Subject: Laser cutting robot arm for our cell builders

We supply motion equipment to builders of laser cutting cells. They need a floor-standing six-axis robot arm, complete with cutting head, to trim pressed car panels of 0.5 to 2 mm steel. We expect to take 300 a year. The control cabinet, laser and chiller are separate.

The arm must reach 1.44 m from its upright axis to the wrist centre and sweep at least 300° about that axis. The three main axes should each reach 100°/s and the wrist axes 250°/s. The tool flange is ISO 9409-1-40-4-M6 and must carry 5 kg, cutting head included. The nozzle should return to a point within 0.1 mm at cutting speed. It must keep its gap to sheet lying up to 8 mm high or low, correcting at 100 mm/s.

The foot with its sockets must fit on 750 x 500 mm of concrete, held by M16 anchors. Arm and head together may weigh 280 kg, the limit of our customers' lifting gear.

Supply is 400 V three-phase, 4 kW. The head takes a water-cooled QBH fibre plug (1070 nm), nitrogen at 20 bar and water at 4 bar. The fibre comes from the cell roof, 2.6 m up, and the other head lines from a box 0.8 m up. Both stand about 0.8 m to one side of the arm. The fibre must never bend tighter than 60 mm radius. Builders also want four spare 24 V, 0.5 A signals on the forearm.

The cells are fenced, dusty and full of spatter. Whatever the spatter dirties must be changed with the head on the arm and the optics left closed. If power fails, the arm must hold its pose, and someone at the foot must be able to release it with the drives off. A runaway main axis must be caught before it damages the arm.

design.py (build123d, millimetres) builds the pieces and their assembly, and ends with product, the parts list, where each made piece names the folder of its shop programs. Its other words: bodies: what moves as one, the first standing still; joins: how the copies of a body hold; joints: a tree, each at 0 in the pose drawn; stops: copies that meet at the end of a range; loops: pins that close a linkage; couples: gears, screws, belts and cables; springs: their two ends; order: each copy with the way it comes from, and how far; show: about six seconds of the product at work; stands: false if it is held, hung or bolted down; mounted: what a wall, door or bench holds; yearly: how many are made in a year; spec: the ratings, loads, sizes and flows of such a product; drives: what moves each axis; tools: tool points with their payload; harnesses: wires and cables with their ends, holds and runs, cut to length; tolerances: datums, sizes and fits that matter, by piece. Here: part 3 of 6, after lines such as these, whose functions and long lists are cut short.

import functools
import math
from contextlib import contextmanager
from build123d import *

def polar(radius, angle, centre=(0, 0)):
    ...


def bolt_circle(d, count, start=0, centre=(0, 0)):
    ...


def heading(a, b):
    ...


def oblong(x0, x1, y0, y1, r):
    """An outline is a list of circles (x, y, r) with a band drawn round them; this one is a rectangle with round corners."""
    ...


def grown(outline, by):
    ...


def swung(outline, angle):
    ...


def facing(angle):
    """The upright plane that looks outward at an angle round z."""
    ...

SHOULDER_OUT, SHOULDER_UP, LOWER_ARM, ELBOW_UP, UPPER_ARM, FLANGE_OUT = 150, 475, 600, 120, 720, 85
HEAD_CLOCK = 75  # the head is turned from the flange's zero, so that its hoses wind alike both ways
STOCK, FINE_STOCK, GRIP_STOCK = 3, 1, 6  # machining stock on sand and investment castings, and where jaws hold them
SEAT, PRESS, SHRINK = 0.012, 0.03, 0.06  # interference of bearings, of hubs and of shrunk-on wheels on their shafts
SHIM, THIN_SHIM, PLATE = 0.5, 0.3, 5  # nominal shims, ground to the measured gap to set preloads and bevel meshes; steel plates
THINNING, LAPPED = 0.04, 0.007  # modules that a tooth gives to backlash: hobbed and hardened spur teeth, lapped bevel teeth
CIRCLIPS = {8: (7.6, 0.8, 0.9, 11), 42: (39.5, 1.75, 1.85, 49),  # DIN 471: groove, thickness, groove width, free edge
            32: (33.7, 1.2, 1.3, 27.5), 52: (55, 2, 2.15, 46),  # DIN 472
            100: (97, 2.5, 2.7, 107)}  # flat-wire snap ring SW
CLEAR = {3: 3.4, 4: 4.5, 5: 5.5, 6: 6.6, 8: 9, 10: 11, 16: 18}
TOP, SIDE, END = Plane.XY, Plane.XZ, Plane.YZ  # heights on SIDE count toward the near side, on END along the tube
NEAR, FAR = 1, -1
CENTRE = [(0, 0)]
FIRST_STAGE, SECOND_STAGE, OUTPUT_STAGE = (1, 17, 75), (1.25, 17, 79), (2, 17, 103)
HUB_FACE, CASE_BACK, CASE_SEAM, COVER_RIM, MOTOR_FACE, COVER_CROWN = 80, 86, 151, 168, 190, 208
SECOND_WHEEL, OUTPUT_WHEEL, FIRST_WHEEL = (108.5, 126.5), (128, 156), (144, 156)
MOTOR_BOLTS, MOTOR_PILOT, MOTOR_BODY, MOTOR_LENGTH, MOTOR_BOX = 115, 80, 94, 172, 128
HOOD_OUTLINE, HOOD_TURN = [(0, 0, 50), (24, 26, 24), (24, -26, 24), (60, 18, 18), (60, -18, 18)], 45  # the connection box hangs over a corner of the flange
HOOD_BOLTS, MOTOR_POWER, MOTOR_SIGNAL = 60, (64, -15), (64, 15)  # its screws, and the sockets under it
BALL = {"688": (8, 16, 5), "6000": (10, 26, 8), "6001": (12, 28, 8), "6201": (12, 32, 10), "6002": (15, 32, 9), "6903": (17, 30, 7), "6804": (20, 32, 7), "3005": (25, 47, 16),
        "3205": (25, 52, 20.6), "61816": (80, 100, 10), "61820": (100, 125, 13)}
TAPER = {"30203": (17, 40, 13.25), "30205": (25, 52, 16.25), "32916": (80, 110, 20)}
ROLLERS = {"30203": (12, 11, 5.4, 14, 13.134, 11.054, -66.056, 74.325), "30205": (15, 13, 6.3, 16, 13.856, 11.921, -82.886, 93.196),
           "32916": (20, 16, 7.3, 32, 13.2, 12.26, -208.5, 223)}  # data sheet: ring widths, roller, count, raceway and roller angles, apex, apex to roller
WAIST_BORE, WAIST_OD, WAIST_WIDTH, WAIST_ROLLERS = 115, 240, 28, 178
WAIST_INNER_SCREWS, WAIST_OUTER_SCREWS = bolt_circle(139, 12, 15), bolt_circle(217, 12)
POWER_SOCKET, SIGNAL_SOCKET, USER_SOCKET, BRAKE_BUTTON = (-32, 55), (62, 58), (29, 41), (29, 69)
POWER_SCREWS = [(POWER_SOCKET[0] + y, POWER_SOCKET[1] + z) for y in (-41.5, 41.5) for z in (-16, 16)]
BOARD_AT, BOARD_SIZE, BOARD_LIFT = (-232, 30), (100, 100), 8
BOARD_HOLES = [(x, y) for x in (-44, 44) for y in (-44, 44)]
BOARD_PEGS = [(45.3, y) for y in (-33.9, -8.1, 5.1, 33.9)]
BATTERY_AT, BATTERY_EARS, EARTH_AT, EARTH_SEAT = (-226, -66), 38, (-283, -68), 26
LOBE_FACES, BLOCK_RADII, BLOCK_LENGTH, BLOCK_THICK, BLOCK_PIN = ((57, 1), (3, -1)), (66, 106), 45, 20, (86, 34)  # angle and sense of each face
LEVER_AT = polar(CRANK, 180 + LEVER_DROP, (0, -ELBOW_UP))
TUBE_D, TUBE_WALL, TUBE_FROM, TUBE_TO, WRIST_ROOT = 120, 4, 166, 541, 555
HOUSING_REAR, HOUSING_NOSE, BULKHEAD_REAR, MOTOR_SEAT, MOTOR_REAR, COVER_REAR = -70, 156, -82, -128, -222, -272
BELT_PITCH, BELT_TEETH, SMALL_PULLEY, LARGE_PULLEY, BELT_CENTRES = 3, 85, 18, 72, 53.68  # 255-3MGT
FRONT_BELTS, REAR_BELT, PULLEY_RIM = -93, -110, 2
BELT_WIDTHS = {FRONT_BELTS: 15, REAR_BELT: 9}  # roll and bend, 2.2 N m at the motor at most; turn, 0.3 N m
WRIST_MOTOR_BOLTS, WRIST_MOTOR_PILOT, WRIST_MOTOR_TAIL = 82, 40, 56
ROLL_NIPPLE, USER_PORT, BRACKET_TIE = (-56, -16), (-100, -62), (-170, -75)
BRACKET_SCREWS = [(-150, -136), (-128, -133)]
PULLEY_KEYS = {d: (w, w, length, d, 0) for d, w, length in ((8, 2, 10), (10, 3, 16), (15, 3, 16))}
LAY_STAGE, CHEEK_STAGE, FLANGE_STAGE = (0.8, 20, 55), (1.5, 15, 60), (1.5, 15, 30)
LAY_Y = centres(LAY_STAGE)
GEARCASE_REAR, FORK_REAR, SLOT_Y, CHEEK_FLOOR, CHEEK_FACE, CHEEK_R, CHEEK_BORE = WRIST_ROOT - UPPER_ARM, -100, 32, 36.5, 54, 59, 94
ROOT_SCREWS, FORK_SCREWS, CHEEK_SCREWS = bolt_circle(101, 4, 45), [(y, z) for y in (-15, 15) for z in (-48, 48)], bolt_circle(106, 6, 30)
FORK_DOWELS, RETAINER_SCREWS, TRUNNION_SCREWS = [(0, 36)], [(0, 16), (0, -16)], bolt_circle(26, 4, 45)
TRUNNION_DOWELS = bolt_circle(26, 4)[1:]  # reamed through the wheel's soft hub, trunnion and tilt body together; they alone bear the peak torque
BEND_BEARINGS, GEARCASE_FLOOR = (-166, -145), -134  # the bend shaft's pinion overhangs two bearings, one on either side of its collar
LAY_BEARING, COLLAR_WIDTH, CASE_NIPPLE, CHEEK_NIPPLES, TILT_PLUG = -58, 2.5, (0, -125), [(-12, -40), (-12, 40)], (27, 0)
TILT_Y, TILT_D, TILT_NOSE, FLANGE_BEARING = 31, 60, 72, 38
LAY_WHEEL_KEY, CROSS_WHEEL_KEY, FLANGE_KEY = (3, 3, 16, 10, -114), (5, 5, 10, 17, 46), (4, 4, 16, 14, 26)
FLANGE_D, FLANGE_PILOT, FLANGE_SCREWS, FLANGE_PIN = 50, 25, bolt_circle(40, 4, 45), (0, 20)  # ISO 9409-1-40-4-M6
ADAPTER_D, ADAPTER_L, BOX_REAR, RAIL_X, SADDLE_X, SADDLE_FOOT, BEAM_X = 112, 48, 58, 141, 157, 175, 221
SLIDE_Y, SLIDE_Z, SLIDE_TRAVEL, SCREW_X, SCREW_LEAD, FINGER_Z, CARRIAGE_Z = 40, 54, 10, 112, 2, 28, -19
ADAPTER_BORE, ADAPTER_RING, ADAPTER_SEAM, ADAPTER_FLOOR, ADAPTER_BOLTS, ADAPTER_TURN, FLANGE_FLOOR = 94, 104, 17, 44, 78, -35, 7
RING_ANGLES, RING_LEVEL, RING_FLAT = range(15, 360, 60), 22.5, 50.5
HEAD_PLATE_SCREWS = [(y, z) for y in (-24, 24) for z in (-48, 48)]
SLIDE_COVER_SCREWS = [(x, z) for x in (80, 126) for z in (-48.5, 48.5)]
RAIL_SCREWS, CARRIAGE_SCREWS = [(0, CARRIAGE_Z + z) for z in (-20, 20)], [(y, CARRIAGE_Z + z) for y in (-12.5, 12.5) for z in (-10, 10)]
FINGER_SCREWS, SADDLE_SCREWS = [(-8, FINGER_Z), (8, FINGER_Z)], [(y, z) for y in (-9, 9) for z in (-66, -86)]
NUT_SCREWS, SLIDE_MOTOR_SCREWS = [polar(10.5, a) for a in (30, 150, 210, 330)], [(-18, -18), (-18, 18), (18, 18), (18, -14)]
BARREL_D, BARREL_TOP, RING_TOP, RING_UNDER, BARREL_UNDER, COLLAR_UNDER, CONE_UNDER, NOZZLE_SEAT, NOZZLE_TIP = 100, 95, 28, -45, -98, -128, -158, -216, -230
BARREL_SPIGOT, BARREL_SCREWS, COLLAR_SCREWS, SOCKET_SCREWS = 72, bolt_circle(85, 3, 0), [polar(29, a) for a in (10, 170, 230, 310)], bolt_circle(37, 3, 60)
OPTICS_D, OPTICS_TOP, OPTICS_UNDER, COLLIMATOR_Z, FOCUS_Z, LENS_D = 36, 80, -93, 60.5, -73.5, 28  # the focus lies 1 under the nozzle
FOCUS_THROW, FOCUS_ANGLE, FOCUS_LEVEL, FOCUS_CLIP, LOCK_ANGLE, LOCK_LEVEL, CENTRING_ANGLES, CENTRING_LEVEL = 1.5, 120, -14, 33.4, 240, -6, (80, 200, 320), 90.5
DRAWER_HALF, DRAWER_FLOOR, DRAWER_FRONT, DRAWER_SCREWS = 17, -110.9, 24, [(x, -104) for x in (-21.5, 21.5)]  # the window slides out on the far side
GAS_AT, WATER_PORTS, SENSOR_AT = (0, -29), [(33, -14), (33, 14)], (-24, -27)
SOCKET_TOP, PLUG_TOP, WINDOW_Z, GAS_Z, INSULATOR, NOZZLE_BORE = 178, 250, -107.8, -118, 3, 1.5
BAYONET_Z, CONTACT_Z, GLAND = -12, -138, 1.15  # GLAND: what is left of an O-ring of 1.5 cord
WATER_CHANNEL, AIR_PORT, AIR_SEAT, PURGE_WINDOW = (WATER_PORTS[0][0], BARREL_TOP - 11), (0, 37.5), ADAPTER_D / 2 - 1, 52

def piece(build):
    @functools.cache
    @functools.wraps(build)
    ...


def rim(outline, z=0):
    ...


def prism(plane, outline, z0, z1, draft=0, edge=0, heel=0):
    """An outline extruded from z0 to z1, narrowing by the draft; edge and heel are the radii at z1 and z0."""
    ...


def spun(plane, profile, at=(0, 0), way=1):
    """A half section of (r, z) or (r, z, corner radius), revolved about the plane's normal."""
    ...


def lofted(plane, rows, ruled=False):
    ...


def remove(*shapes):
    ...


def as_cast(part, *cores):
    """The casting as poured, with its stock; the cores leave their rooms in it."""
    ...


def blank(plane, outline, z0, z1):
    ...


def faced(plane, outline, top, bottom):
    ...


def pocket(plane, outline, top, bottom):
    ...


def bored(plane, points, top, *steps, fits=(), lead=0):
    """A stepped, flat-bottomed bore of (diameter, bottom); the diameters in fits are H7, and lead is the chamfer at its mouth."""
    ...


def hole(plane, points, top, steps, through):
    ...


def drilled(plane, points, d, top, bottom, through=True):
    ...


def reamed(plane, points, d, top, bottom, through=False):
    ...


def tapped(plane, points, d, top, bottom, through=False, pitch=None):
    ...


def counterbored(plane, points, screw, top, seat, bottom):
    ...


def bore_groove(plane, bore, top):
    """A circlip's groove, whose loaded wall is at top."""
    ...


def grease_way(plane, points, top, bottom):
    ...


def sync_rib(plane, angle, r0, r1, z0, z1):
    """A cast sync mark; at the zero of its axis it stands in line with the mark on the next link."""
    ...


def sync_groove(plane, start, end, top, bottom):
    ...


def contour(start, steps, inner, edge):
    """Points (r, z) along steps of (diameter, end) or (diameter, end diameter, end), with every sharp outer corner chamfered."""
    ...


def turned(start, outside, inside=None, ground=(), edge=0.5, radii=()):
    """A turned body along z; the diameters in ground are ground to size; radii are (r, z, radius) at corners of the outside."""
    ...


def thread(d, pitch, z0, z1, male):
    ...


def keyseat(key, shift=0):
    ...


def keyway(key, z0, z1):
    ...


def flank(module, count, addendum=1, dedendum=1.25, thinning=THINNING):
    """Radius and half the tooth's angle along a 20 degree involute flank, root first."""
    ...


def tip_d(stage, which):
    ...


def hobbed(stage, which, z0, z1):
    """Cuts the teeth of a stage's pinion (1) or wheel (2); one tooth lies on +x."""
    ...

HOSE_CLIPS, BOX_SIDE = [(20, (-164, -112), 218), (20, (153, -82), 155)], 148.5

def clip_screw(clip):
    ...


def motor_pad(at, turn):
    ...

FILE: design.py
@piece
def make_wrist_gear_case():
    with BuildPart() as case:
        turned(GEARCASE_REAR - 4, [(83.92, GEARCASE_REAR), (TUBE_D, FORK_REAR)], [(29, FORK_REAR)])
        pocket(TOP, [(-LAY_Y, 0, 25), (LAY_Y, 0, 25)], FORK_REAR, GEARCASE_FLOOR)
        bored(TOP, CENTRE, GEARCASE_FLOOR, (32, BEND_BEARINGS[0]), fits=[32], lead=0.5)
        bore_groove(TOP, 32, BEND_BEARINGS[1] + BALL["6804"][2] + CIRCLIPS[32][1])
        grease_way(SIDE, [CASE_NIPPLE], TUBE_D / 2, 24.5)
        for p in ROOT_SCREWS:
            pocket(TOP, [(*p, 8.5), (*polar(14, heading((0, 0), p), p), 13)], FORK_REAR, GEARCASE_REAR + 12)
        drilled(TOP, ROOT_SCREWS, CLEAR[6], GEARCASE_REAR + 12, GEARCASE_REAR)
        tapped(TOP, FORK_SCREWS, 6, FORK_REAR, FORK_REAR - 15)
        reamed(TOP, FORK_DOWELS, 6, FORK_REAR, FORK_REAR - 8)
    return case.part


@piece
def make_wrist_fork():
    rows = [(FORK_REAR - FINE_STOCK, 60, 60, 59), (-70, 59, 60, 52), (-35, 56, 59, 40), (0, 52, 57, 30)]  # x, half width, half height, corner
    with BuildPart() as fork:
        add(lofted(END, [(x, oblong(-y, y, -z, z, r)) for x, y, z, r in rows]))
        add(prism(SIDE, [(0, 0, CHEEK_R)], -CHEEK_FACE - FINE_STOCK, CHEEK_FACE + FINE_STOCK))
        sync_rib(SIDE, 0, CHEEK_R - 3, CHEEK_R - 1, FAR * (SLOT_Y + 0.5), FAR * (SLOT_Y + 12))
        for s in (-1, 1):
            remove(prism(Plane(Rot(0, s * 25, 0)), oblong(-SLOT_Y, 130, -SLOT_Y, SLOT_Y, 30), -120, 120))
        as_cast(fork, *(prism(END, [(y, 0, 11)], FORK_REAR - 40, -37) for y in (-LAY_Y, LAY_Y)))
        faced(END, [(0, 0, 62)], FORK_REAR - FINE_STOCK, FORK_REAR)
        bored(END, [(-LAY_Y, 0), (LAY_Y, 0)], FORK_REAR, (32, -90), (28, -49.5), (27, -39), (24, -34.5), fits=[32, 28], lead=0.5)
        bored(END, CENTRE, FORK_REAR, (16, FORK_REAR + 5), (13, FORK_REAR + 9.5), fits=[16], lead=0.5)
        tapped(END, RETAINER_SCREWS, 4, FORK_REAR, FORK_REAR + 10)
        reamed(END, FORK_DOWELS, 6, FORK_REAR, FORK_REAR + 9)
        drilled(END, FORK_SCREWS, CLEAR[6], FORK_REAR, FORK_REAR + 13)
        bored(TOP, CHEEK_NIPPLES, -CHEEK_R - 1, (11, 3 - CHEEK_R))
        grease_way(TOP, CHEEK_NIPPLES, 3 - CHEEK_R, 3 - CHEEK_BORE / 2)
        for s in (-1, 1):
            bored(SIDE, CENTRE, s * 62, (2 * CHEEK_R + 1, s * CHEEK_FACE))
            bored(SIDE, CENTRE, s * CHEEK_FACE, (CHEEK_BORE, s * CHEEK_FLOOR), (42, s * 20), fits=[CHEEK_BORE, 42], lead=0.5)
            tapped(SIDE, CHEEK_SCREWS, 4, s * CHEEK_FACE, s * (CHEEK_FACE - 10))
            pocket(TOP, oblong(FORK_REAR + 13, -36, -27, 27, 5.5), s * 61, s * 41)
    return fork.part


@piece
def make_bearing_retainer():
    with BuildPart() as plate:
        blank(TOP, [(-LAY_Y, 0, 19), (LAY_Y, 0, 19), (0, 0, 23)], 0, 2)
        drilled(TOP, [(-LAY_Y, 0), (LAY_Y, 0)], 27, 2, 0)
        drilled(TOP, CENTRE, 13, 2, 0)
        drilled(TOP, RETAINER_SCREWS, CLEAR[4], 2, 0)
    return plate.part


@piece
def make_cheek_cap():
    with BuildPart() as cap:
        turned(CHEEK_FACE - 6, [(CHEEK_BORE - 0.04, CHEEK_FACE), (2 * CHEEK_R, 61), (94, 84, 71)], [(86, 55), (32, 65 + SHIM), (26, 66.5), (0, 71)], radii=[(42, 71, 4)])
        counterbored(TOP, CHEEK_SCREWS, 4, 61, CHEEK_FACE + 3, CHEEK_FACE)
        bored(TOP, CENTRE, 71, (44, 69.5))
    return cap.part


@piece
def make_tilt_body():
    with BuildPart() as body:
        add(spun(END, [(0, -TILT_D / 2), (TILT_D / 2, -TILT_D / 2, 27), (TILT_D / 2, TILT_NOSE + FINE_STOCK), (0, TILT_NOSE + FINE_STOCK)]))
        add(prism(SIDE, [(0, 0, 20)], -TILT_Y - FINE_STOCK, TILT_Y + FINE_STOCK))
        as_cast(body, prism(END, [(0, 0, 22)], 110, 7, 0, 3).fuse(prism(SIDE, [(0, 0, 20), (30, 0, 20)], -8, 11, 0, 4, 4)).clean())
        faced(END, [(0, 0, 31)], TILT_NOSE + FINE_STOCK, TILT_NOSE)
        bored(END, CENTRE, TILT_NOSE, (52, FLANGE_BEARING - SHIM), (47.5, 8.8), (44.5, 6), fits=[52], lead=0.5)
        bore_groove(END, 52, FLANGE_BEARING + BALL["3205"][2] + SHIM + CIRCLIPS[52][1])
        bored(END, CENTRE, -TILT_D / 2, (19, 7), fits=[19])
        for s in (NEAR, FAR):
            faced(SIDE, [(0, 0, 21)], s * (TILT_Y + FINE_STOCK), s * TILT_Y)
        bored(SIDE, CENTRE, TILT_Y, (30, TILT_Y - 7), (26.5, -10), fits=[30], lead=0.5)
        pocket(SIDE, [(*polar(4.9, a), 10) for a in (-30, 0, 30)], TILT_Y, TILT_Y - 13)  # opens the bearing's shoulder where the gear room runs under it
        bored(SIDE, CENTRE, -TILT_Y, (16, -24), (13, -9), fits=[16], lead=0.5)
        tapped(SIDE, TRUNNION_SCREWS, 5, -TILT_Y, -TILT_Y + 13)
        reamed(SIDE, TRUNNION_DOWELS, 5, -TILT_Y, -TILT_Y + 11)
        sync_groove(SIDE, (CHEEK_R + 3, 0), (TILT_NOSE + 1, 0), FAR * TILT_D / 2, FAR * (TILT_D / 2 - 0.6))  # for bend and turn
        tapped(TOP, [TILT_PLUG], 6, -TILT_D / 2, -23, True)  # grease plug
    return body.part


@piece
def make_trunnion():
    with BuildPart() as trunnion:
        turned(TILT_Y - 1.8, [(15.98, TILT_Y), (35, 40), (17, 56), (15 + SEAT, 65)], ground=[35, 15 + SEAT], edge=0.3)
        drilled(TOP, TRUNNION_SCREWS, CLEAR[5], TILT_Y, 40)
        reamed(TOP, TRUNNION_DOWELS, 5, TILT_Y, 40, True)
    return trunnion.part


@piece
def make_cross_shaft_collar():  # the seal runs on it
    with BuildPart() as collar:
        turned(TILT_Y, [(20, SLOT_Y), (35, 40 - THIN_SHIM)], [(17 - SEAT, 40 - THIN_SHIM)], ground=[35, 17 - SEAT], edge=0.3)
    return collar.part


@piece
def make_tool_flange():
    with BuildPart() as flange:
        turned(14.5, [(14 + SEAT, FLANGE_BEARING + 0.5), (25 + SEAT, FLANGE_BEARING + BALL["3205"][2]), (32, FLANGE_OUT - 11), (FLANGE_D, FLANGE_OUT)], [(0, FLANGE_OUT - 6), (FLANGE_PILOT, FLANGE_OUT)], ground=[14 + SEAT, 25 + SEAT, 32])
        tapped(TOP, FLANGE_SCREWS, 6, FLANGE_OUT, FLANGE_OUT - 11, True)
        reamed(TOP, [FLANGE_PIN], 6, FLANGE_OUT, FLANGE_OUT - 6)
        tapped(TOP, CENTRE, 5, 14.5, 25)
        keyseat(FLANGE_KEY)
        sync_groove(END, (0, FLANGE_OUT - 12), (0, FLANGE_OUT - 4), FLANGE_D / 2, FLANGE_D / 2 - 0.6)
    return flange.part


# ---- Cutting head ----
@piece
def make_adapter_flange():
    end = ADAPTER_SEAM + 11
    with BuildPart() as flange:
        turned(-4, [(FLANGE_PILOT - 0.03, 0), (72, 88, 5), (88, ADAPTER_SEAM - 4), (100, ADAPTER_SEAM), (ADAPTER_BORE - 0.05, end)], [(16, FLANGE_FLOOR), (ADAPTER_BORE - 13, end)])
        drilled(TOP, FLANGE_SCREWS, CLEAR[6], 0, FLANGE_FLOOR)
        reamed(TOP, [FLANGE_PIN], 6, 0, FLANGE_FLOOR, True)
        for angle in RING_ANGLES:
            tapped(facing(angle + ADAPTER_TURN + HEAD_CLOCK), [(0, RING_LEVEL)], 4, ADAPTER_BORE / 2, ADAPTER_BORE / 2 - 7, True)
    return flange.part


@piece
def make_tool_adapter():
    with BuildPart() as adapter:
        turned(ADAPTER_SEAM, [(ADAPTER_RING, 30), (ADAPTER_D, 45), (ADAPTER_RING, ADAPTER_L)], [(ADAPTER_BORE, ADAPTER_FLOOR), (64, ADAPTER_L)], edge=0.8)
        drilled(TOP, bolt_circle(ADAPTER_BOLTS, 4, 45 - ADAPTER_TURN), CLEAR[5], ADAPTER_FLOOR, ADAPTER_L)
        for angle in RING_ANGLES:
            pocket(TOP, swung(oblong(RING_FLAT, RING_FLAT + 14, -22, 22, 6.5), angle), ADAPTER_SEAM, 28)
            drilled(facing(angle), [(0, RING_LEVEL)], 4.2, RING_FLAT, ADAPTER_BORE / 2 - 0.5)
        for plane, s in ((SIDE, 1), (END, -1)):
            bored(plane, [AIR_PORT], s * ADAPTER_D / 2, (13, s * AIR_SEAT))
            tapped(plane, [AIR_PORT], 6, s * AIR_SEAT, s * (ADAPTER_BORE / 2 - 0.5), True)
    return adapter.part


@piece
def make_head_plate():
    with BuildPart() as plate:
        blank(TOP, oblong(-45, 45, -57, 57, 6), ADAPTER_L, BOX_REAR)
        tapped(TOP, bolt_circle(ADAPTER_BOLTS, 4, 45), 5, ADAPTER_L, BOX_REAR, True)
        counterbored(TOP, HEAD_PLATE_SCREWS, 5, ADAPTER_L, BOX_REAR - 4.5, BOX_REAR)
        bored(TOP, CENTRE, BOX_REAR, (64, ADAPTER_L - 0.5))
        for s in (-1, 1):  # for lightness
            pocket(TOP, oblong(-17, 17, s * 40 - 11, s * 40 + 11, 5.5), BOX_REAR, ADAPTER_L + 3)
    return plate.part


@piece
def make_slide_frame():
    with BuildPart() as frame:
        blank(SIDE, oblong(BOX_REAR, RAIL_X, -SLIDE_Z, SLIDE_Z, 1), -SLIDE_Y, SLIDE_Y)
        for s in (NEAR, FAR):
            pocket(SIDE, oblong(BOX_REAR + 5, RAIL_X - 8, 10 - SLIDE_Z, SLIDE_Z - 10, 8.5), s * SLIDE_Y, -s * 0.5)
            pocket(SIDE, oblong(85, 121, 4 - SLIDE_Z, 26 - SLIDE_Z, 8.5), s * SLIDE_Y, -s * 0.5)  # for lightness
            tapped(SIDE, SLIDE_COVER_SCREWS, 3, s * SLIDE_Y, s * (SLIDE_Y - 8))
        pocket(END, oblong(-21, 21, FINGER_Z - 4 - SLIDE_TRAVEL, FINGER_Z + 4 + SLIDE_TRAVEL, 5.5), RAIL_X, RAIL_X - 17)
        tapped(END, RAIL_SCREWS, 3, RAIL_X, RAIL_X - 9.5, True)
        bored(END, CENTRE, BOX_REAR, (PURGE_WINDOW, BOX_REAR + 8.5))
        tapped(END, HEAD_PLATE_SCREWS, 5, BOX_REAR, BOX_REAR + 14)
        bored(TOP, [(SCREW_X, 0)], SLIDE_Z, (28.03, SLIDE_Z - 12), fits=[28.03], lead=0.5)
        tapped(TOP, [(SCREW_X + x, y) for x, y in SLIDE_MOTOR_SCREWS], 3, SLIDE_Z, SLIDE_Z - 7)
    return frame.part


@piece
def make_slide_cover():
    with BuildPart() as cover:
        blank(TOP, [(66, 52, 2), (134, 52, 2), (153, 20, 2), (153, -52, 2), (66, -52, 2)], 0, 2)
        drilled(TOP, SLIDE_COVER_SCREWS, CLEAR[3], 2, 0)
    return cover.part

@piece
def make_saddle():
    with BuildPart() as saddle:
        blank(TOP, [(-14, -93, 5), (14, -93, 5), (33, -42, 5), (33, 20, 5), (16, 46, 5), (-16, 46, 5), (-33, 20, 5), (-33, -42, 5)], SADDLE_X, SADDLE_FOOT)
        pocket(TOP, oblong(-52, 52, RING_UNDER - 1, 64, 11), SADDLE_FOOT, SADDLE_X + 11)
        counterbored(TOP, CARRIAGE_SCREWS, 3, SADDLE_X + 11, SADDLE_X + 6.5, SADDLE_X)
        counterbored(TOP, FINGER_SCREWS, 4, SADDLE_X + 11, SADDLE_X + 6.5, SADDLE_X)
        drilled(TOP, SADDLE_SCREWS, CLEAR[5], SADDLE_FOOT, SADDLE_X)
    return saddle.part


@piece
def make_nut_bracket():
    reach = SADDLE_X - SCREW_X
    with BuildPart() as bracket:
        blank(TOP, oblong(-15, reach, -14, 14, 2), -4, 4)
        bored(TOP, CENTRE, 4, (14.05, -4.5), fits=[14.05], lead=0.3)
        tapped(TOP, NUT_SCREWS, 3, 4, -4, True)
        tapped(END, [(y, 0) for y, _ in FINGER_SCREWS], 4, reach, reach - 11)
    return bracket.part


def scalloped(top, bottom, angles=(60, 180, 300), half=38):
    """Thins the barrel's wall between its screws, to keep the head within the payload."""
    for a in angles:
        pocket(TOP, [(*polar(36.5, a + k * half / 2), 10.5) for k in range(-2, 3)], top, bottom)


@piece
def make_barrel_top():
    ceiling = OPTICS_TOP - 5
    with BuildPart() as top:
        turned(RING_TOP, [(BARREL_D, BARREL_TOP)], [(BARREL_SPIGOT, ceiling), (OPTICS_D, OPTICS_TOP + FOCUS_THROW + 0.5), (20, BARREL_TOP)], edge=0.8)
        scalloped(RING_TOP, ceiling - 1)
        scalloped(RING_TOP, BARREL_TOP - 9, [180], 30)
        scalloped(RING_TOP, BARREL_TOP - 9, [83], 15)
        for angle in CENTRING_ANGLES:
            drilled(facing(angle), [(0, CENTRING_LEVEL)], CLEAR[4], BARREL_D / 2, 22, False)
            tapped(facing(angle), [(0, CENTRING_LEVEL)], 4, 22, 9.5, True)
        bored(TOP, BARREL_SCREWS, BARREL_TOP, (8, BARREL_TOP - 5))
        drilled(TOP, BARREL_SCREWS, 4.8, BARREL_TOP - 5, RING_TOP)
        tapped(TOP, SOCKET_SCREWS, 3, BARREL_TOP, BARREL_TOP - 8)
        tapped(TOP, [GAS_AT, *WATER_PORTS], 6, BARREL_TOP, BARREL_TOP - 8)
        tapped(TOP, [SENSOR_AT], 8, BARREL_TOP, BARREL_TOP - 8, pitch=1)
        drilled(TOP, [GAS_AT], 4, BARREL_TOP, ceiling)
        drilled(TOP, [SENSOR_AT], 7, BARREL_TOP, RING_TOP + 6, False)
        reamed(TOP, [GAS_AT], 6.03, ceiling, ceiling + 5)
        channel = [WATER_CHANNEL]  # joins the two coolant ports
        bored(SIDE, channel, -44, (10, -31))
        tapped(SIDE, channel, 6, -31, -23)
        drilled(SIDE, channel, 5, -31, 16, False)
    return top.part


@piece
def make_barrel_ring():
    with BuildPart() as ring:
        turned(RING_UNDER - 3, [(BARREL_SPIGOT - 0.04, RING_UNDER), (BARREL_D + 1, RING_TOP), (BARREL_SPIGOT - 0.04, RING_TOP + 3)], [(68, RING_TOP + 3)], edge=0.4)
        scalloped(RING_TOP + 3, -9)
        scalloped(RING_UNDER - 3, -8)
        tapped(TOP, BARREL_SCREWS, 4, RING_TOP, RING_TOP - 11)
        tapped(TOP, BARREL_SCREWS, 4, RING_UNDER, RING_UNDER + 11)
        skin = (BARREL_D + 1) / 2
        reamed(facing(FOCUS_ANGLE), [(0, FOCUS_LEVEL)], 8, skin, 33, True)
        drilled(facing(FOCUS_ANGLE), [polar(7, a, (0, FOCUS_LEVEL)) for a in (-90, -30, 0, 30, 90)], 1.5, skin, skin - 1, False)  # a tick for each 2 of focus
        drilled(facing(LOCK_ANGLE), [(0, LOCK_LEVEL)], 8.5, skin, skin - 3.5, False)
        tapped(facing(LOCK_ANGLE), [(0, LOCK_LEVEL)], 4, skin - 3.5, 33, True)
    return ring.part


@piece
def make_barrel_base():
    floor, flat = OPTICS_UNDER + 5, SADDLE_FOOT - BEAM_X
    with BuildPart() as base:
        turned(BARREL_UNDER - 2.5, [(43.96, BARREL_UNDER), (BARREL_D, RING_UNDER)], [(24, BARREL_UNDER - 0.5), (30, OPTICS_UNDER - FOCUS_THROW - 0.5), (OPTICS_D, floor), (BARREL_SPIGOT, RING_UNDER)], edge=0.8)
        scalloped(RING_UNDER, floor + 1, (60, 300))
        counterbored(TOP, BARREL_SCREWS, 4, BARREL_UNDER, BARREL_UNDER + 11, RING_UNDER)
        tapped(TOP, COLLAR_SCREWS, 4, BARREL_UNDER, floor, True)
        drilled(TOP, [GAS_AT], 6.2, BARREL_UNDER, floor)
        faced(END, oblong(-24, 24, BARREL_UNDER - 2, RING_UNDER + 2, 2), -BARREL_D / 2, flat)
        tapped(END, SADDLE_SCREWS, 5, flat, flat + 9)
    return base.part


@piece
def make_optics_tube():
    land = OPTICS_D - 0.04
    with BuildPart() as tube:
        turned(OPTICS_UNDER, [(land, FOCUS_Z + 3), (29, FOCUS_LEVEL - 5), (land, FOCUS_LEVEL - 1.55), (30, FOCUS_LEVEL + 1.55), (land, LOCK_LEVEL + 6), (29, COLLIMATOR_Z - 3), (land, OPTICS_TOP)],
               [(32, FOCUS_Z - 6), (31, FOCUS_Z - 4), (LENS_D + 0.1, FOCUS_Z), (25, COLLIMATOR_Z), (LENS_D + 0.1, COLLIMATOR_Z + 4), (31, COLLIMATOR_Z + 6), (32, OPTICS_TOP)], edge=0.3)
        thread(32, 1, OPTICS_UNDER, FOCUS_Z - 6, False)
        thread(32, 1, OPTICS_TOP, COLLIMATOR_Z + 6, False)
    return tube.part


@piece
def make_focus_spindle():  # its pin runs in the optics tube's groove, and its slot points at the ticks
    inner, outer, (groove, thick, width, _) = OPTICS_D / 2 + 0.3, BARREL_D / 2, CIRCLIPS[8]
    with BuildPart() as spindle:
        turned(inner, [(7.96, FOCUS_CLIP - thick), (groove, FOCUS_CLIP - thick + width), (7.96, outer)], edge=0.3)
        reamed(TOP, [(FOCUS_THROW, 0)], 3, inner, inner + 5.5)
        pocket(TOP, [(-1.5, 0, 1.1), (5, 0, 1.1)], outer, outer - 1.5)
    return spindle.part


@piece
def make_lens_ring():
    with BuildPart() as ring:
        turned(0, [(27.8, 4), (32, 9)], [(24, 9)], edge=0.3)
        thread(32, 1, 4, 9, True)
        drilled(TOP, bolt_circle(27.5, 2), 1.5, 9, 7, False)
    return ring.part


@piece
def make_gas_pipe():  # its lower end is tapered at 15 degrees to enter the O-ring
    start, end = BARREL_UNDER - 6, OPTICS_TOP - 1
    with BuildPart() as pipe:
        turned(start, [(5.2, 6, start + 1.5), (6, end)], [(4, end)], edge=9)
    return pipe.part


@piece
def make_window_drawer():  # the gas presses the window against its lip
    under, top = DRAWER_FLOOR + 0.1, BARREL_UNDER - 0.2
    with BuildPart() as drawer:
        blank(TOP, [(s * x, y, r) for x, y, r in ((10.8, -11, 6), (24, DRAWER_FRONT - 1, 2), (24, DRAWER_FRONT + 3, 2)) for s in (-1, 1)], under, top)
        for s in (-1, 1):
            pocket(TOP, oblong(*sorted((s * (DRAWER_HALF - 0.2), s * 34)), -18, DRAWER_FRONT, 2.6), under, top + 0.5)
        bored(TOP, CENTRE, under, (LENS_D, WINDOW_Z + 5.5), (24, top + 0.5), fits=[LENS_D], lead=0.3)
        pocket(TOP, oblong(-40, 40, -30, DRAWER_FRONT + 0.1, 8.5), top, BARREL_UNDER - 2.6)
        drilled(SIDE, DRAWER_SCREWS, CLEAR[3], -DRAWER_FRONT - 5, -DRAWER_FRONT)
    return drawer.part


@piece
def make_nozzle_collar():
    with BuildPart() as collar:
        turned(COLLAR_UNDER, [(64, 72, COLLAR_UNDER + 6), (72, BARREL_UNDER)], [(26, COLLAR_UNDER + 8), (25, GAS_Z + 3), (21, BARREL_UNDER - 3), (44, BARREL_UNDER)], edge=0.4)
        thread(26, 1, COLLAR_UNDER, COLLAR_UNDER + 8, False)
        pocket(TOP, oblong(-DRAWER_HALF, DRAWER_HALF, -DRAWER_HALF - 0.5, 36, 5.5), BARREL_UNDER, DRAWER_FLOOR)
        pocket(TOP, oblong(-40, 40, DRAWER_FRONT, 50, 5.5), BARREL_UNDER, DRAWER_FLOOR)
        pocket(TOP, [(s * (DRAWER_HALF - 3.2), DRAWER_FRONT, 5.5) for s in (-1, 1)], BARREL_UNDER, DRAWER_FLOOR)  # leads the drawer in
        tapped(SIDE, DRAWER_SCREWS, 3, -DRAWER_FRONT, 7 - DRAWER_FRONT)
        counterbored(TOP, COLLAR_SCREWS, 4, COLLAR_UNDER, BARREL_UNDER - 16, BARREL_UNDER)
        bored(TOP, [GAS_AT], BARREL_UNDER, (8.3, BARREL_UNDER - 2.1))
        reamed(TOP, [GAS_AT], 6.03, BARREL_UNDER, BARREL_UNDER - 7)
        drilled(TOP, [GAS_AT], 3, BARREL_UNDER, GAS_Z - 1, False)
        drilled(SIDE, [(0, GAS_Z)], 3.3, 36, 11)
        tapped(SIDE, [(0, GAS_Z)], 4, 36, 30)
    return collar.part


@piece
def make_sensor_body():
    with BuildPart() as body:
        turned(CONE_UNDER, [(32, 60, CONE_UNDER + 15), (60, COLLAR_UNDER), (24.4, COLLAR_UNDER + 2), (26, COLLAR_UNDER + 7)], [(22, CONE_UNDER + 9), (21, CONE_UNDER + 12), (18, COLLAR_UNDER + 7)])
        thread(26, 1, COLLAR_UNDER + 7, COLLAR_UNDER + 2, True)
        thread(22, 1, CONE_UNDER, CONE_UNDER + 9, False)
        tapped(SIDE, [(0, CONTACT_Z)], 6, -30, -8, True)
    return body.part


@piece
def make_sensor_cone():
    top = CONE_UNDER - INSULATOR
    with BuildPart() as cone:
        turned(NOZZLE_SEAT, [(11.5, 27, top - 6), (27, top), (14.4, top + 2), (16, top + 8), (14.4, CONTACT_Z + 3)], [(8, NOZZLE_SEAT + 7), (7, -195), (9.5, -178), (12, CONTACT_Z + 3)], edge=0.4)
        thread(16, 1, top + 8, top + 2, True)
        thread(8, 1, NOZZLE_SEAT, NOZZLE_SEAT + 7, False)
    return cone.part


@piece
def make_nozzle():
    with BuildPart() as nozzle:
        turned(NOZZLE_TIP, [(4, 11.5, NOZZLE_SEAT - 5), (11.5, NOZZLE_SEAT), (6.4, NOZZLE_SEAT + 2), (8, NOZZLE_SEAT + 6)], [(NOZZLE_BORE, NOZZLE_TIP + 4), (4, NOZZLE_SEAT + 6)])
        thread(8, 1, NOZZLE_SEAT + 6, NOZZLE_SEAT + 2, True)
    return nozzle.part


@piece
def make_hose_bracket():
    with BuildPart() as bracket:
        blank(TOP, [(-205, -62, 6), (-140, -68, 6), (-122, -126, 6), (-122, -139, 6), (-160, -150, 6), (*LEVER_AT, 14), (-205, -122, 6)], 0, PLATE)
        drilled(TOP, BRACKET_SCREWS, CLEAR[5], PLATE, 0)
        drilled(TOP, [LEVER_AT], CLEAR[8], PLATE, 0)
        pocket(TOP, [(BRACKET_TIE[0] + x, BRACKET_TIE[1], 2.5) for x in (-3, 3)], PLATE, 0)  # for the tie of the user cable
        tapped(TOP, [clip_screw(HOSE_CLIPS[0])], 5, PLATE, 0, True)
    return bracket.part


@piece
def make_measurement_board():
    x, y = BOARD_SIZE
    with BuildPart() as board:
        blank(TOP, oblong(-x / 2, x / 2, -y / 2, y / 2, 0), 0, 1.6)
        drilled(TOP, BOARD_HOLES, 3.2, 1.6, 0)
        drilled(TOP, BOARD_PEGS, 3, 1.6, 0)
    return board.part


# ---- Standard parts and bought units ----
CAP_HEAD = {3: (5.5, 2.5), 4: (7, 3), 5: (8.5, 4), 6: (10, 5), 8: (13, 6), 10: (16, 8)}  # ISO 4762: head, key
BUTTON_HEAD = {3: (5.7, 1.65, 2), 4: (7.6, 2.2, 2.5), 5: (9.5, 2.75, 3), 6: (10.5, 3.3, 4)}  # ISO 7380: head, height, key
WASHER = {4: (4.3, 9, 0.8), 16: (17, 30, 3)}  # ISO 7089


def hexagon(flats):
    return [(*p, 0) for p in bolt_circle(flats / math.cos(math.pi / 6), 6)]


def stepped(start, *steps, bore=0, plane=TOP, at=(0, 0)):
    return spun(plane, [(bore / 2, start), *contour(start, steps, False, 99), (bore / 2, steps[-1][-1])], at)


@piece
def make_cap_screw(d, length):
    head, key = CAP_HEAD[d]
    with BuildPart() as screw:
        add(stepped(-length, (d - 1, d, 0.5 - length), (d, 0), (head, 0.9 * d), (head, head - 0.2 * d, d)))
        remove(prism(TOP, hexagon(key), 0.45 * d, d))
    return screw.part


@piece
def make_button_screw(d, length):
    head, high, key = BUTTON_HEAD[d]
    with BuildPart() as screw:
        add(spun(TOP, [(0, -length), (d / 2 - 0.5, -length), (d / 2, 0.5 - length), (d / 2, 0), (head / 2, 0), (head / 2, 0.15 * high), (0.36 * head, 0.75 * high, 0.5 * d), (0.21 * head, high), (0, high)]))
        remove(prism(TOP, hexagon(key), 0.4 * high, high))
    return screw.part


@piece
def make_set_screw(d, length):
    with BuildPart() as screw:
        add(stepped(-length, (d - 1, d, 0.5 - length), (d, 0)))
        remove(prism(TOP, hexagon(d / 2), -0.39 * length, 0))
    return screw.part


@piece
def make_floor_bolt(length):  # a stud with its nut, drawn down to the floor
    with BuildPart() as bolt:
        add(stepped(-length, (16, 28), (16, 13, 30)))
        add(prism(TOP, hexagon(24), 0, 14))
    return bolt.part


@piece
def make_cam_screw():
    with BuildPart() as screw:
        add(stepped(-8, (4, 1)))
        add(stepped(0, (10, 5), at=(0, 0.8)))
        remove(prism(TOP, hexagon(3), 2, 5))
    return screw.part


@piece
def make_grease_nipple():  # DIN 71412 A
    with BuildPart() as nipple:
        add(prism(TOP, hexagon(7), 0, 3))
        add(stepped(-5, (6, 1), (6, 4.5, 5), (4.5, 6.5, 7.5), (6.5, 4.5, 10)))
    return nipple.part


@piece
def make_stop_block():
    with BuildPart() as block:
        add(prism(TOP, oblong(*BLOCK_RADII, 0, BLOCK_LENGTH, 3), -BLOCK_THICK / 2, BLOCK_THICK / 2))
        hole(TOP, [BLOCK_PIN], BLOCK_THICK / 2, [(9.7, -BLOCK_THICK / 2)], True)
    return block.part


@piece
def make_shoulder_screw():  # ISO 7379
    with BuildPart() as screw:
        add(stepped(-18, (11, 12, -17.5), (12, 0), (16, 40), (24, 49), (24, 22, 50)))
        remove(prism(TOP, hexagon(8), 43.4, 50))
    return screw.part


@piece
def make_screw_plug(d):
    with BuildPart() as plug:
        add(stepped(-10, (d, 0), (d + 5, 3)))
        remove(prism(TOP, hexagon(6), -4, 3))
    return plug.part


@piece
def make_dowel(d, length):
    with BuildPart() as dowel:
        add(stepped(0, (d - 1.2, d, 0.6), (d, length - 0.6), (d, d - 1.2, length)))
    return dowel.part


@piece
def make_ring(bore, outside, width):
    with BuildPart() as ring:
        add(stepped(0, (outside, width), bore=bore))
    return ring.part


@piece
def make_key(w, h, length):
    with BuildPart() as key:
        add(prism(END, [(0, s * (length - w) / 2, w / 2) for s in (-1, 1)], 0, h))
    return key.part


@piece
def make_ball_ring(size, outer):
    d, outside, width = BALL[size]
    with BuildPart() as ring:
        split = d + 0.32 * (outside - d)
        turned(0, [(outside if outer else split, width)], [(split + 0.1 if outer else d, width)], edge=0.3)
        if outer:
            remove(*(prism(TOP, [(0, 0, outside / 2 - 0.12 * (outside - d))], z, z + 0.3) for z in (0, width - 0.3)))
        if size[0] == "3" or size == "6201":  # the rows of balls, which go with the outer ring, in their raceways
            with Locations([(0, 0, row * width) for row in ((0.27, 0.73) if size[0] == "3" else (0.5,))]):
                Torus((d + outside) / 4, 0.13 * (outside - d) + (0 if outer else 0.08), mode=Mode.ADD if outer else Mode.SUBTRACT)
    return ring.part


@piece
def make_taper_ring(size, outer):
    """The outer ring's back lies on z = 0; rollers and cage go with the inner ring."""
    (d, outside, width), (cone, cup, roller, count, angle, lean, apex, reach) = TAPER[size], ROLLERS[size]
    def radius(z, slope):
        return (z - apex) * math.tan(math.radians(slope))
    with BuildPart() as ring:
        if outer:
            add(spun(TOP, [(radius(0, angle) + 0.04, 0), (outside / 2, 0, 1), (outside / 2, cup), (radius(cup, angle) + 0.04, cup)]))
        else:
            low, high, cage, flare = width - 0.87 * cone, width - 0.19 * cone, (d + outside) / 4 + 0.2 * roller, 0.41 * cone * math.tan(math.radians(lean))
            small, large, middle = radius(low, 2 * lean - angle) + 0.05, radius(high, 2 * lean - angle) + 0.05, (low + high) / 2
            add(spun(TOP, [(d / 2, width - cone), (small + 0.12 * roller, width - cone), (small + 0.12 * roller, low), (small, low), (large, high), (large + 0.35 * roller, high), (large + 0.35 * roller, width), (d / 2, width, 1)]))
            with Locations(*[Rot(0, 0, 360 * k / count) * Pos(0, 0, apex) * Rot(0, lean, 0) * Pos(0, 0, reach) for k in range(count)]):
                Cone(*(radius(apex + reach + s * 0.34 * cone, angle - lean) for s in (-1, 1)), 0.68 * cone)
            add(spun(TOP, [(cage + s * flare - t * roller, middle + s * 0.41 * cone) for s, t in ((-1, 0), (1, 0), (1, 0.12), (-1, 0.12))]))
    return ring.part


@piece
def make_waist_ring(outer):
    p, h, c = WAIST_ROLLERS / 2, 8, WAIST_WIDTH / 2
    with BuildPart() as ring:
        if outer:
            add(spun(TOP, [(p + 0.25, 0), (WAIST_OD / 2, 0, 1), (WAIST_OD / 2, 2 * c, 1), (p + 0.25, 2 * c), (p + 0.25, c + h), (p + 0.25 + h, c), (p + 0.25, c - h)]))
            hole(TOP, WAIST_OUTER_SCREWS, 0, [(14, 8.6), (9, 2 * c)], True)
            remove(stepped(c - 1.5, (WAIST_OD + 1, c + 1.5), bore=WAIST_OD - 3))  # grease groove
        else:
            add(spun(TOP, [(WAIST_BORE / 2, 0, 1), (p - 0.25, 0), (p - 0.25, c - h), (p, c - h), (p + h, c), (p, c + h), (p - 0.25, c + h), (p - 0.25, 2 * c), (WAIST_BORE / 2, 2 * c, 1)]))
            hole(TOP, WAIST_INNER_SCREWS, 0, [(8, 2 * c)], True)
    return ring.part


@piece
def make_shaft_seal(d, outside, width):
    r, h = d / 2, (outside - d) / 2
    with BuildPart() as seal:
        add(spun(TOP, [(r + 0.2 * h, 0), (r + h, 0), (r + h, width), (r + 0.75 * h, width), (r + 0.75 * h, 0.3 * width), (r + 0.4 * h, 0.3 * width), (r + 0.35 * h, 0.85 * width), (r, 0.8 * width), (r, 0.6 * width)]))
    return seal.part


@piece
def make_end_cap(d, width):  # its tapered rim leads in and stops on the bearing's cup, and its hollow clears the shaft's end
    r, wall = d / 2, 1.5
    with BuildPart() as cap:
        add(spun(TOP, [(0, 0), (r, 0), (r, width - 1), (r - 0.6, width), (r - wall, width), (r - wall, wall), (0, wall)]))
    return cap.part


@piece
def make_cup_plug(d):  # as it sits in its hole
    r, high, wall = (d + PRESS) / 2, 3, 0.75
    with BuildPart() as plug:
        add(spun(TOP, [(0, 0), (r, 0, 2 * wall), (r, high), (r - wall, high), (r - wall, wall, wall), (0, wall)]))
    return plug.part


@piece
def make_o_ring(bore, cord):
    with BuildPart() as ring:
        Torus((bore + cord) / 2, cord / 2)
    return ring.part


@piece
def make_circlip(d):
    groove, thick, _, edge = CIRCLIPS[d]
    with BuildPart() as clip:
        add(stepped(0, (max(groove, edge), thick), bore=min(groove, edge)))
        remove(prism(TOP, oblong(-d / 13, d / 13, -d, 0, 0), 0, thick))
    return clip.part


MAIN_ROTOR = [(19, 18), (56, 90), (17, 104), (66, 108), (15, 122), (30, 138)]  # front journal, magnets, brake disc, resolver
WRIST_ROTOR, MOTOR_FLAT = [(12, 14), (36, 64), (10, 74), (46, 77), (8, 88), (20, 104)], 4


@piece
def make_main_motor():
    with BuildPart() as motor:
        add(prism(TOP, grown(motor_pad((0, 0), 0), -3), 0, 11))
        add(spun(TOP, [(0, -3), (MOTOR_PILOT / 2 - 0.02, -3), (MOTOR_PILOT / 2 - 0.02, 1), (MOTOR_BODY / 2, 1), (MOTOR_BODY / 2, 114), (49, 116), (49, MOTOR_BOX - 1), (48, MOTOR_BOX), (22, MOTOR_BOX), (22, 142, 2), (0, 142)]))
        add([prism(TOP, [(*p, 5)], 10, 115) for p in bolt_circle(MOTOR_BODY - 3, 3, 30)])
        hole(TOP, bolt_circle(MOTOR_BOLTS, 4, 45), 11, [(CLEAR[8], 0)], True)
        hole(TOP, bolt_circle(HOOD_BOLTS, 3, 60 + HOOD_TURN), MOTOR_BOX, [(4, MOTOR_BOX - 10)], True)
        remove(stepped(-3, (19.1, 17), (57, 91), (17.1, 103.5), (68, 108.5), (15.1, 121), (31, 139)))
    return motor.part


@piece
def make_main_motor_hood():
    with BuildPart() as hood:
        add(prism(TOP, HOOD_OUTLINE, MOTOR_BOX, MOTOR_LENGTH, 2, 15, 1))
        add([stepped(MOTOR_BOX - 12, (d, MOTOR_BOX), at=at) for d, at in ((17, MOTOR_POWER), (12, MOTOR_SIGNAL))])
        hole(TOP, bolt_circle(HOOD_BOLTS, 3, 60), MOTOR_LENGTH, [(8, MOTOR_BOX + 37), (CLEAR[4], MOTOR_BOX)], True)
        remove(prism(TOP, [(0, 0, 22.1), (30, 0, 14)], MOTOR_BOX, MOTOR_LENGTH - 4))
    return hood.part


@piece
def make_main_rotor():
    z0, z1 = FIRST_WHEEL[0] - 1 - MOTOR_FACE, FIRST_WHEEL[1] + 1 - MOTOR_FACE
    with BuildPart() as rotor:
        add(stepped(z0, (tip_d(FIRST_STAGE, 1), z1), (14, z1 + 6), *MAIN_ROTOR))
        hobbed(FIRST_STAGE, 1, z0, z1)
    return rotor.part


@piece
def make_wrist_motor():
    length, corners = MOTOR_SEAT - MOTOR_REAR, bolt_circle(WRIST_MOTOR_BOLTS, 4, 45)
    with BuildPart() as motor:
        add(prism(TOP, oblong(-35, 35, -35, 35, 6), 0, length))
        add(stepped(-2.5, (WRIST_MOTOR_PILOT, 1)))
        remove(*(prism(TOP, [(*p, 5.5), (1.3 * p[0], 1.3 * p[1], 12)], 7, length) for p in corners))
        remove(*(prism(TOP, [(x, y, 2)], 16, length - 12) for a in (-15, 15) for b in (-35.5, 35.5) for x, y in ((a, b), (b, a))))
        add(prism(TOP, [(0, 0, 21)], length - 1, length + 12))
        add(prism(TOP, oblong(-12, 0, -17, 17, 2), length + 11, length + 26))
        hole(TOP, corners, 7, [(CLEAR[5], 0)], True)
        hole(TOP, bolt_circle(WRIST_MOTOR_TAIL, 2, 90), length, [(4, length - 9)], True)
        remove(stepped(-2.5, (12.1, 13), (37, 65), (10.1, 73.5), (47, 77.5), (8.1, 87), (21, 104.5)))
    return motor.part


@piece
def make_wrist_rotor():
    tip = MOTOR_SEAT - FRONT_BELTS - BELT_WIDTHS[FRONT_BELTS] / 2 - PULLEY_RIM
    with BuildPart() as rotor:
        add(stepped(tip, (10, -3), *WRIST_ROTOR))
        remove(prism(TOP, oblong(MOTOR_FLAT, 6, -4, 4, 0), tip, -8))
    return rotor.part


def pulley_r(count):
    return count * BELT_PITCH / (2 * math.pi)


@piece
def make_pulley(count, bore, belt):
    r, half = pulley_r(count) - 0.38, belt / 2 + PULLEY_RIM
    with BuildPart() as pulley:
        grooves = [(*polar(r - deep, 360 * k / count + math.degrees(u / r)), -half) for k in range(count) for u, deep in ((-1.15, 0), (-0.6, 1.25), (0.6, 1.25), (1.15, 0))]
        extrude(Face(Wire.make_polygon(grooves)), 2 * half, (0, 0, 1))
        if count == LARGE_PULLEY:
            add([stepped(z, (2 * r + 5, z + 1)) for z in (-half, half - 1)])
            remove(stepped(-half, (bore, half)), stepped(0, (4, r + 1), plane=END))
            keyway(PULLEY_KEYS[bore], -half, half)
        else:
            remove(stepped(-half, (bore, half)).cut(prism(TOP, oblong(MOTOR_FLAT, 6, -4, 4, 0), -half, half)), stepped(0, (3, r + 1), plane=END))
    return pulley.part


@piece
def make_timing_belt(width):
    """Round the large pulley at the origin and the small one on +x."""
    big, small = pulley_r(LARGE_PULLEY), pulley_r(SMALL_PULLEY)
    leave = math.degrees(math.acos((big - small) / BELT_CENTRES))
    wrap, run = big * math.radians(180 - leave), BELT_CENTRES * math.sin(math.radians(leave))
    def along(s, inward):
        if s < 0 or s > BELT_TEETH * BELT_PITCH / 2:
            x, y = along(-s if s < 0 else BELT_TEETH * BELT_PITCH - s, inward)
            return x, -y
        if s < wrap:
            return polar(big - inward, 180 - math.degrees(s / big))
        if s < wrap + run:
            return polar(s - wrap, leave - 90, polar(big - inward, leave))
        return polar(small - inward, leave - math.degrees((s - wrap - run) / small), (BELT_CENTRES, 0))
    teeth = [(*along(k * BELT_PITCH + u, inward), -width / 2) for k in range(BELT_TEETH) for u, inward in ((-1, 0.37), (-0.45, 1.5), (0.45, 1.5), (1, 0.37))]
    with BuildPart() as belt:
        extrude(Face(rim([(0, 0, big + 0.8), (BELT_CENTRES, 0, small + 0.8)], -width / 2), [Wire.make_polygon(teeth)]), width, (0, 0, 1))
    return belt.part


def bevel_teeth(stage, which, face, front, back):
    """The head of a straight bevel gear with its cone's apex at the origin; one tooth lies on +x."""
    module, count, mate = stage[0], stage[which], stage[3 - which]
    cone, reach = math.atan2(count, mate), module * math.hypot(count, mate) / 2
    virtual, inner = count / math.cos(cone), 1 - face / reach
    def at(height, scale=1):
        return scale * (reach * math.sin(cone) + height * math.cos(cone)), scale * (reach * math.cos(cone) - height * math.sin(cone))
    def section(scale):
        side = [(at(u - module * virtual / 2, scale), scale * v) for u, v in (polar(*p) for p in flank(module, virtual, 1, 1.5, LAPPED))]
        left, right = ([(x, s * y, z) for (x, z), y in side] for s in (-1, 1))
        straight = [(left[0], right[0]), (left[-1], right[-1])] + [left[:2], right[:2]] * (len(side) > 3)
        return Wire([*(Edge.make_line(*ends) for ends in straight), *(Edge.make_three_point_arc(*points[-3:]) for points in (left, right))])
    root, toe = at(-1.35 * module, 1.002), at(-1.35 * module, inner - 0.002)
    add(spun(TOP, [(0, front), (toe[0], front), toe, root, (root[0], back), (0, back)]))
    with PolarLocations(0, count):
        add(Solid.make_loft([section(inner), section(1)], True))


@piece
def make_bevel_wheel(stage, face, front, back, hub, bore, key=None):
    """hub is (diameter, end); without a key it has the trunnion's holes."""
    with BuildPart() as gear:
        bevel_teeth(stage, 2, face, front, back)
        add(stepped(back, hub))
        remove(stepped(0, (bore, hub[1])))
        if key:
            keyway(key, 0, hub[1])
        else:
            hole(TOP, TRUNNION_SCREWS, hub[1], [(CLEAR[5], front)], True)
            hole(TOP, TRUNNION_DOWELS, hub[1], [(5, front)], True)
    return gear.part


@piece
def make_cheek_pinion():  # in one piece with its layshaft
    with BuildPart() as gear:
        bevel_teeth(CHEEK_STAGE, 1, 10, 36, 46.5)
        add(stepped(46.5, (16, 50 - SHIM), (12 + SEAT, 103), (10.02, 125)))
        keyseat(LAY_WHEEL_KEY, -2 * LAY_WHEEL_KEY[4])
    return gear.part


@piece
def make_flange_pinion():  # in one piece with the cross shaft
    with BuildPart() as gear:
        bevel_teeth(FLANGE_STAGE, 1, 7.5, 17, 24 - THIN_SHIM)
        add(stepped(-28.5, (7.4, 8 + SEAT, -28), (8 + SEAT, 24 - THIN_SHIM), (17 + SEAT, 56), (15 + SEAT, 64.5), (15 + SEAT, 14, 65)))
        keyseat(CROSS_WHEEL_KEY)
    return gear.part


MOUNT_HIGH = 9


@piece
def make_tie_mount():
    """A saddle on z = 0 with a sunk screw; the bundle lies on it along x, and the tie passes through it along y."""
    with BuildPart() as mount:
        add(prism(TOP, oblong(-7.5, 7.5, -10, 10, 3), 0, MOUNT_HIGH))
        hole(TOP, CENTRE, MOUNT_HIGH, [(10.5, 2), (5.3, 0)], True)
        remove(prism(TOP, oblong(-4.5, 4.5, -11, 11, 0), 4.8, 7.2))
    return mount.part


@piece
def make_cable_clip(d):
    """A P-clip on z = 0; the bundle runs along x above the origin, and the screw stands toward -y."""
    with BuildPart() as clip:
        add(prism(END, [(0, d / 2 + 2, d / 2 + 1.9)], -6, 6))
        add(prism(TOP, [(0, -d / 2 - 8, 6), (-5, -1, 1), (5, -1, 1)], 0, 2))
        remove(prism(END, [(0, d / 2 + 2, d / 2)], -7, 7), prism(TOP, [(0, -d / 2 - 8, 2.65)], 0, 2))
    return clip.part


@piece
def make_standoff():
    with BuildPart() as standoff:
        add(prism(TOP, hexagon(5.5), 0, BOARD_LIFT))
        add(stepped(-5, (3, 0)))
        remove(stepped(2, (3, BOARD_LIFT)))
    return standoff.part


@piece
def make_battery():
    with BuildPart() as battery:
        add(prism(TOP, oblong(-31, 31, -18, 18, 4), 0, 36, edge=3))
        add(prism(TOP, [(s * BATTERY_EARS, 0, 7) for s in (-1, 1)], 0, 3))
        hole(TOP, [(s * BATTERY_EARS, 0) for s in (-1, 1)], 3, [(CLEAR[4], 0)], True)
    return battery.part


@piece
def make_power_socket():
    with BuildPart() as socket:
        add(prism(TOP, oblong(-46.5, 46.5, -21.5, 21.5, 4), 0, 4))
        add(prism(TOP, oblong(-36.5, 36.5, -21, 21, 5), 3, 28))
        add(prism(TOP, oblong(-32, 32, -16, 16, 2), -12, 1))
        remove(prism(TOP, oblong(-33, 33, -17, 17, 3), 12, 28))
        add([stepped(11, (1.6, 22), at=(7 * i - 21, 5 * j - 12.5)) for i in range(7) for j in range(6)])
        hole(TOP, [(y - POWER_SOCKET[0], z - POWER_SOCKET[1]) for y, z in POWER_SCREWS], 4, [(CLEAR[4], 0)], True)
    return socket.part


@piece
def make_signal_socket():
    with BuildPart() as socket:
        add(prism(TOP, oblong(-15, 15, -15, 15, 3), 0, 3))
        add(stepped(-8, (20, 1), (23, 20)))
        remove(stepped(8, (19, 20)))
        hole(TOP, bolt_circle(32, 4, 45), 3, [(CLEAR[3], 0)], True)
    return socket.part


@piece
def make_user_socket():
    with BuildPart() as socket:
        add(prism(TOP, oblong(-10, 10, -10, 10, 2), 0, 3))
        add(stepped(-7, (16, 1), (14, 9)))
        remove(stepped(2, (10, 9)))
    return socket.part


@piece
def make_brake_button():  # its collar guards it against a knock
    with BuildPart() as button:
        add(stepped(-24, (14, -10), (16, 0), (21, 9)))
        remove(stepped(5, (15, 9)), stepped(3, (15, 5), bore=13))
    return button.part


@piece
def make_conduit_gland():
    with BuildPart() as gland:
        add(prism(TOP, hexagon(19), 0, 5))
        add(stepped(-6, (12, 1), (18, 17)))
        remove(stepped(-6, (8, 3), (14, 17)))
    return gland.part


SLIDE_POWER, SLIDE_SIGNAL, SLIDE_BLOCK = (4, -30), (30, 2), 22


@piece
def make_slide_motor():
    with BuildPart() as motor:
        add(prism(TOP, [(-20, -36, 4), (14, -36, 4), (37, -8, 4), (37, 12, 4), (22, 20, 4), (-20, 20, 4)], 0, SLIDE_BLOCK, edge=1))
        add(spun(TOP, [(0, -3), (14, -3), (14, 1), (16, 1), (16, 88, 3), (0, 88)]))
        add([stepped(SLIDE_BLOCK - 1, (15, SLIDE_BLOCK + 5), (12, SLIDE_BLOCK + 14), at=p) for p in (SLIDE_POWER, SLIDE_SIGNAL)])
        hole(TOP, SLIDE_MOTOR_SCREWS, SLIDE_BLOCK, [(6.2, 14), (CLEAR[3], 0)], True)
        remove(stepped(-3, (8.1, 23.5), (18.6, 62.5), (5.1, 82.5)))
    return motor.part


@piece
def make_slide_screw():
    with BuildPart() as screw:
        add(stepped(-62, (8, 24), (18, 62), (5, 82)))
    return screw.part


@piece
def make_ball_nut():
    with BuildPart() as nut:
        add(stepped(-4, (27, 0), (14, 12), bore=8.1))
        hole(TOP, NUT_SCREWS, 0, [(CLEAR[3], -4)], True)
    return nut.part

def rail_section(length, play=0):
    return prism(TOP, oblong(-7.5 - play, 7.5 + play, -length / 2, length / 2, 0), 0, 10 + play).cut(*(prism(SIDE, [(s * 7.7, 7, 1.4 - play)], -length, length) for s in (-1, 1)))


@piece
def make_guide_rail():
    with BuildPart() as rail:
        add(rail_section(64))
        hole(TOP, [(y, z - CARRIAGE_Z) for y, z in RAIL_SCREWS], 10, [(6, 5.5), (3.5, 0)], True)
    return rail.part


@piece
def make_guide_carriage():
    with BuildPart() as carriage:
        add(prism(TOP, oblong(-16, 16, -21, 21, 1), 4, 16))
        remove(rail_section(50, 0.04))
        hole(TOP, [(y, z - CARRIAGE_Z) for y, z in CARRIAGE_SCREWS], 16, [(3, 11.5)], True)
    return carriage.part


@piece
def make_lens(d, edge, sag):
    """Plano-convex, with its curved side down; a window has no sag."""
    with BuildPart() as lens:
        with BuildSketch(Plane.XZ):
            with BuildLine():
                Polyline((0, -sag), (0, edge), (d / 2, edge), (d / 2, 0), (12, 0))
                RadiusArc((12, 0), (0, -sag), (144 + sag ** 2) / (2 * sag)) if sag else Line((12, 0), (0, 0))
            make_face()
        revolve(axis=Axis.Z)
    return lens.part


@piece
def make_insulator():
    with BuildPart() as insulator:
        add(stepped(-INSULATOR, (29, 0), (22, 7), bore=16))
    return insulator.part


@piece
def make_hose_fitting():
    with BuildPart() as fitting:
        add(prism(TOP, hexagon(11), 0, 5))
        add(stepped(-5, (6, 1), (10.5, 16), (8, 18), (12, 30)))
        remove(stepped(-5, (3, 16), (6, 30)))
    return fitting.part


VALVE_MOUTH = 72


@piece
def make_coolant_valve():
    with BuildPart() as valve:
        add(prism(TOP, hexagon(11), 0, 5))
        add(stepped(-5, (6, 1), (11, 34), (8, 48), (12, VALVE_MOUTH)))
        add(stepped(0, (6, 10), (12, 16), plane=END, at=(0, 55)))
        remove(stepped(-5, (3, VALVE_MOUTH - 10), (6, VALVE_MOUTH)))
    return valve.part


ELBOW_MOUTH = (24, 0, 13)
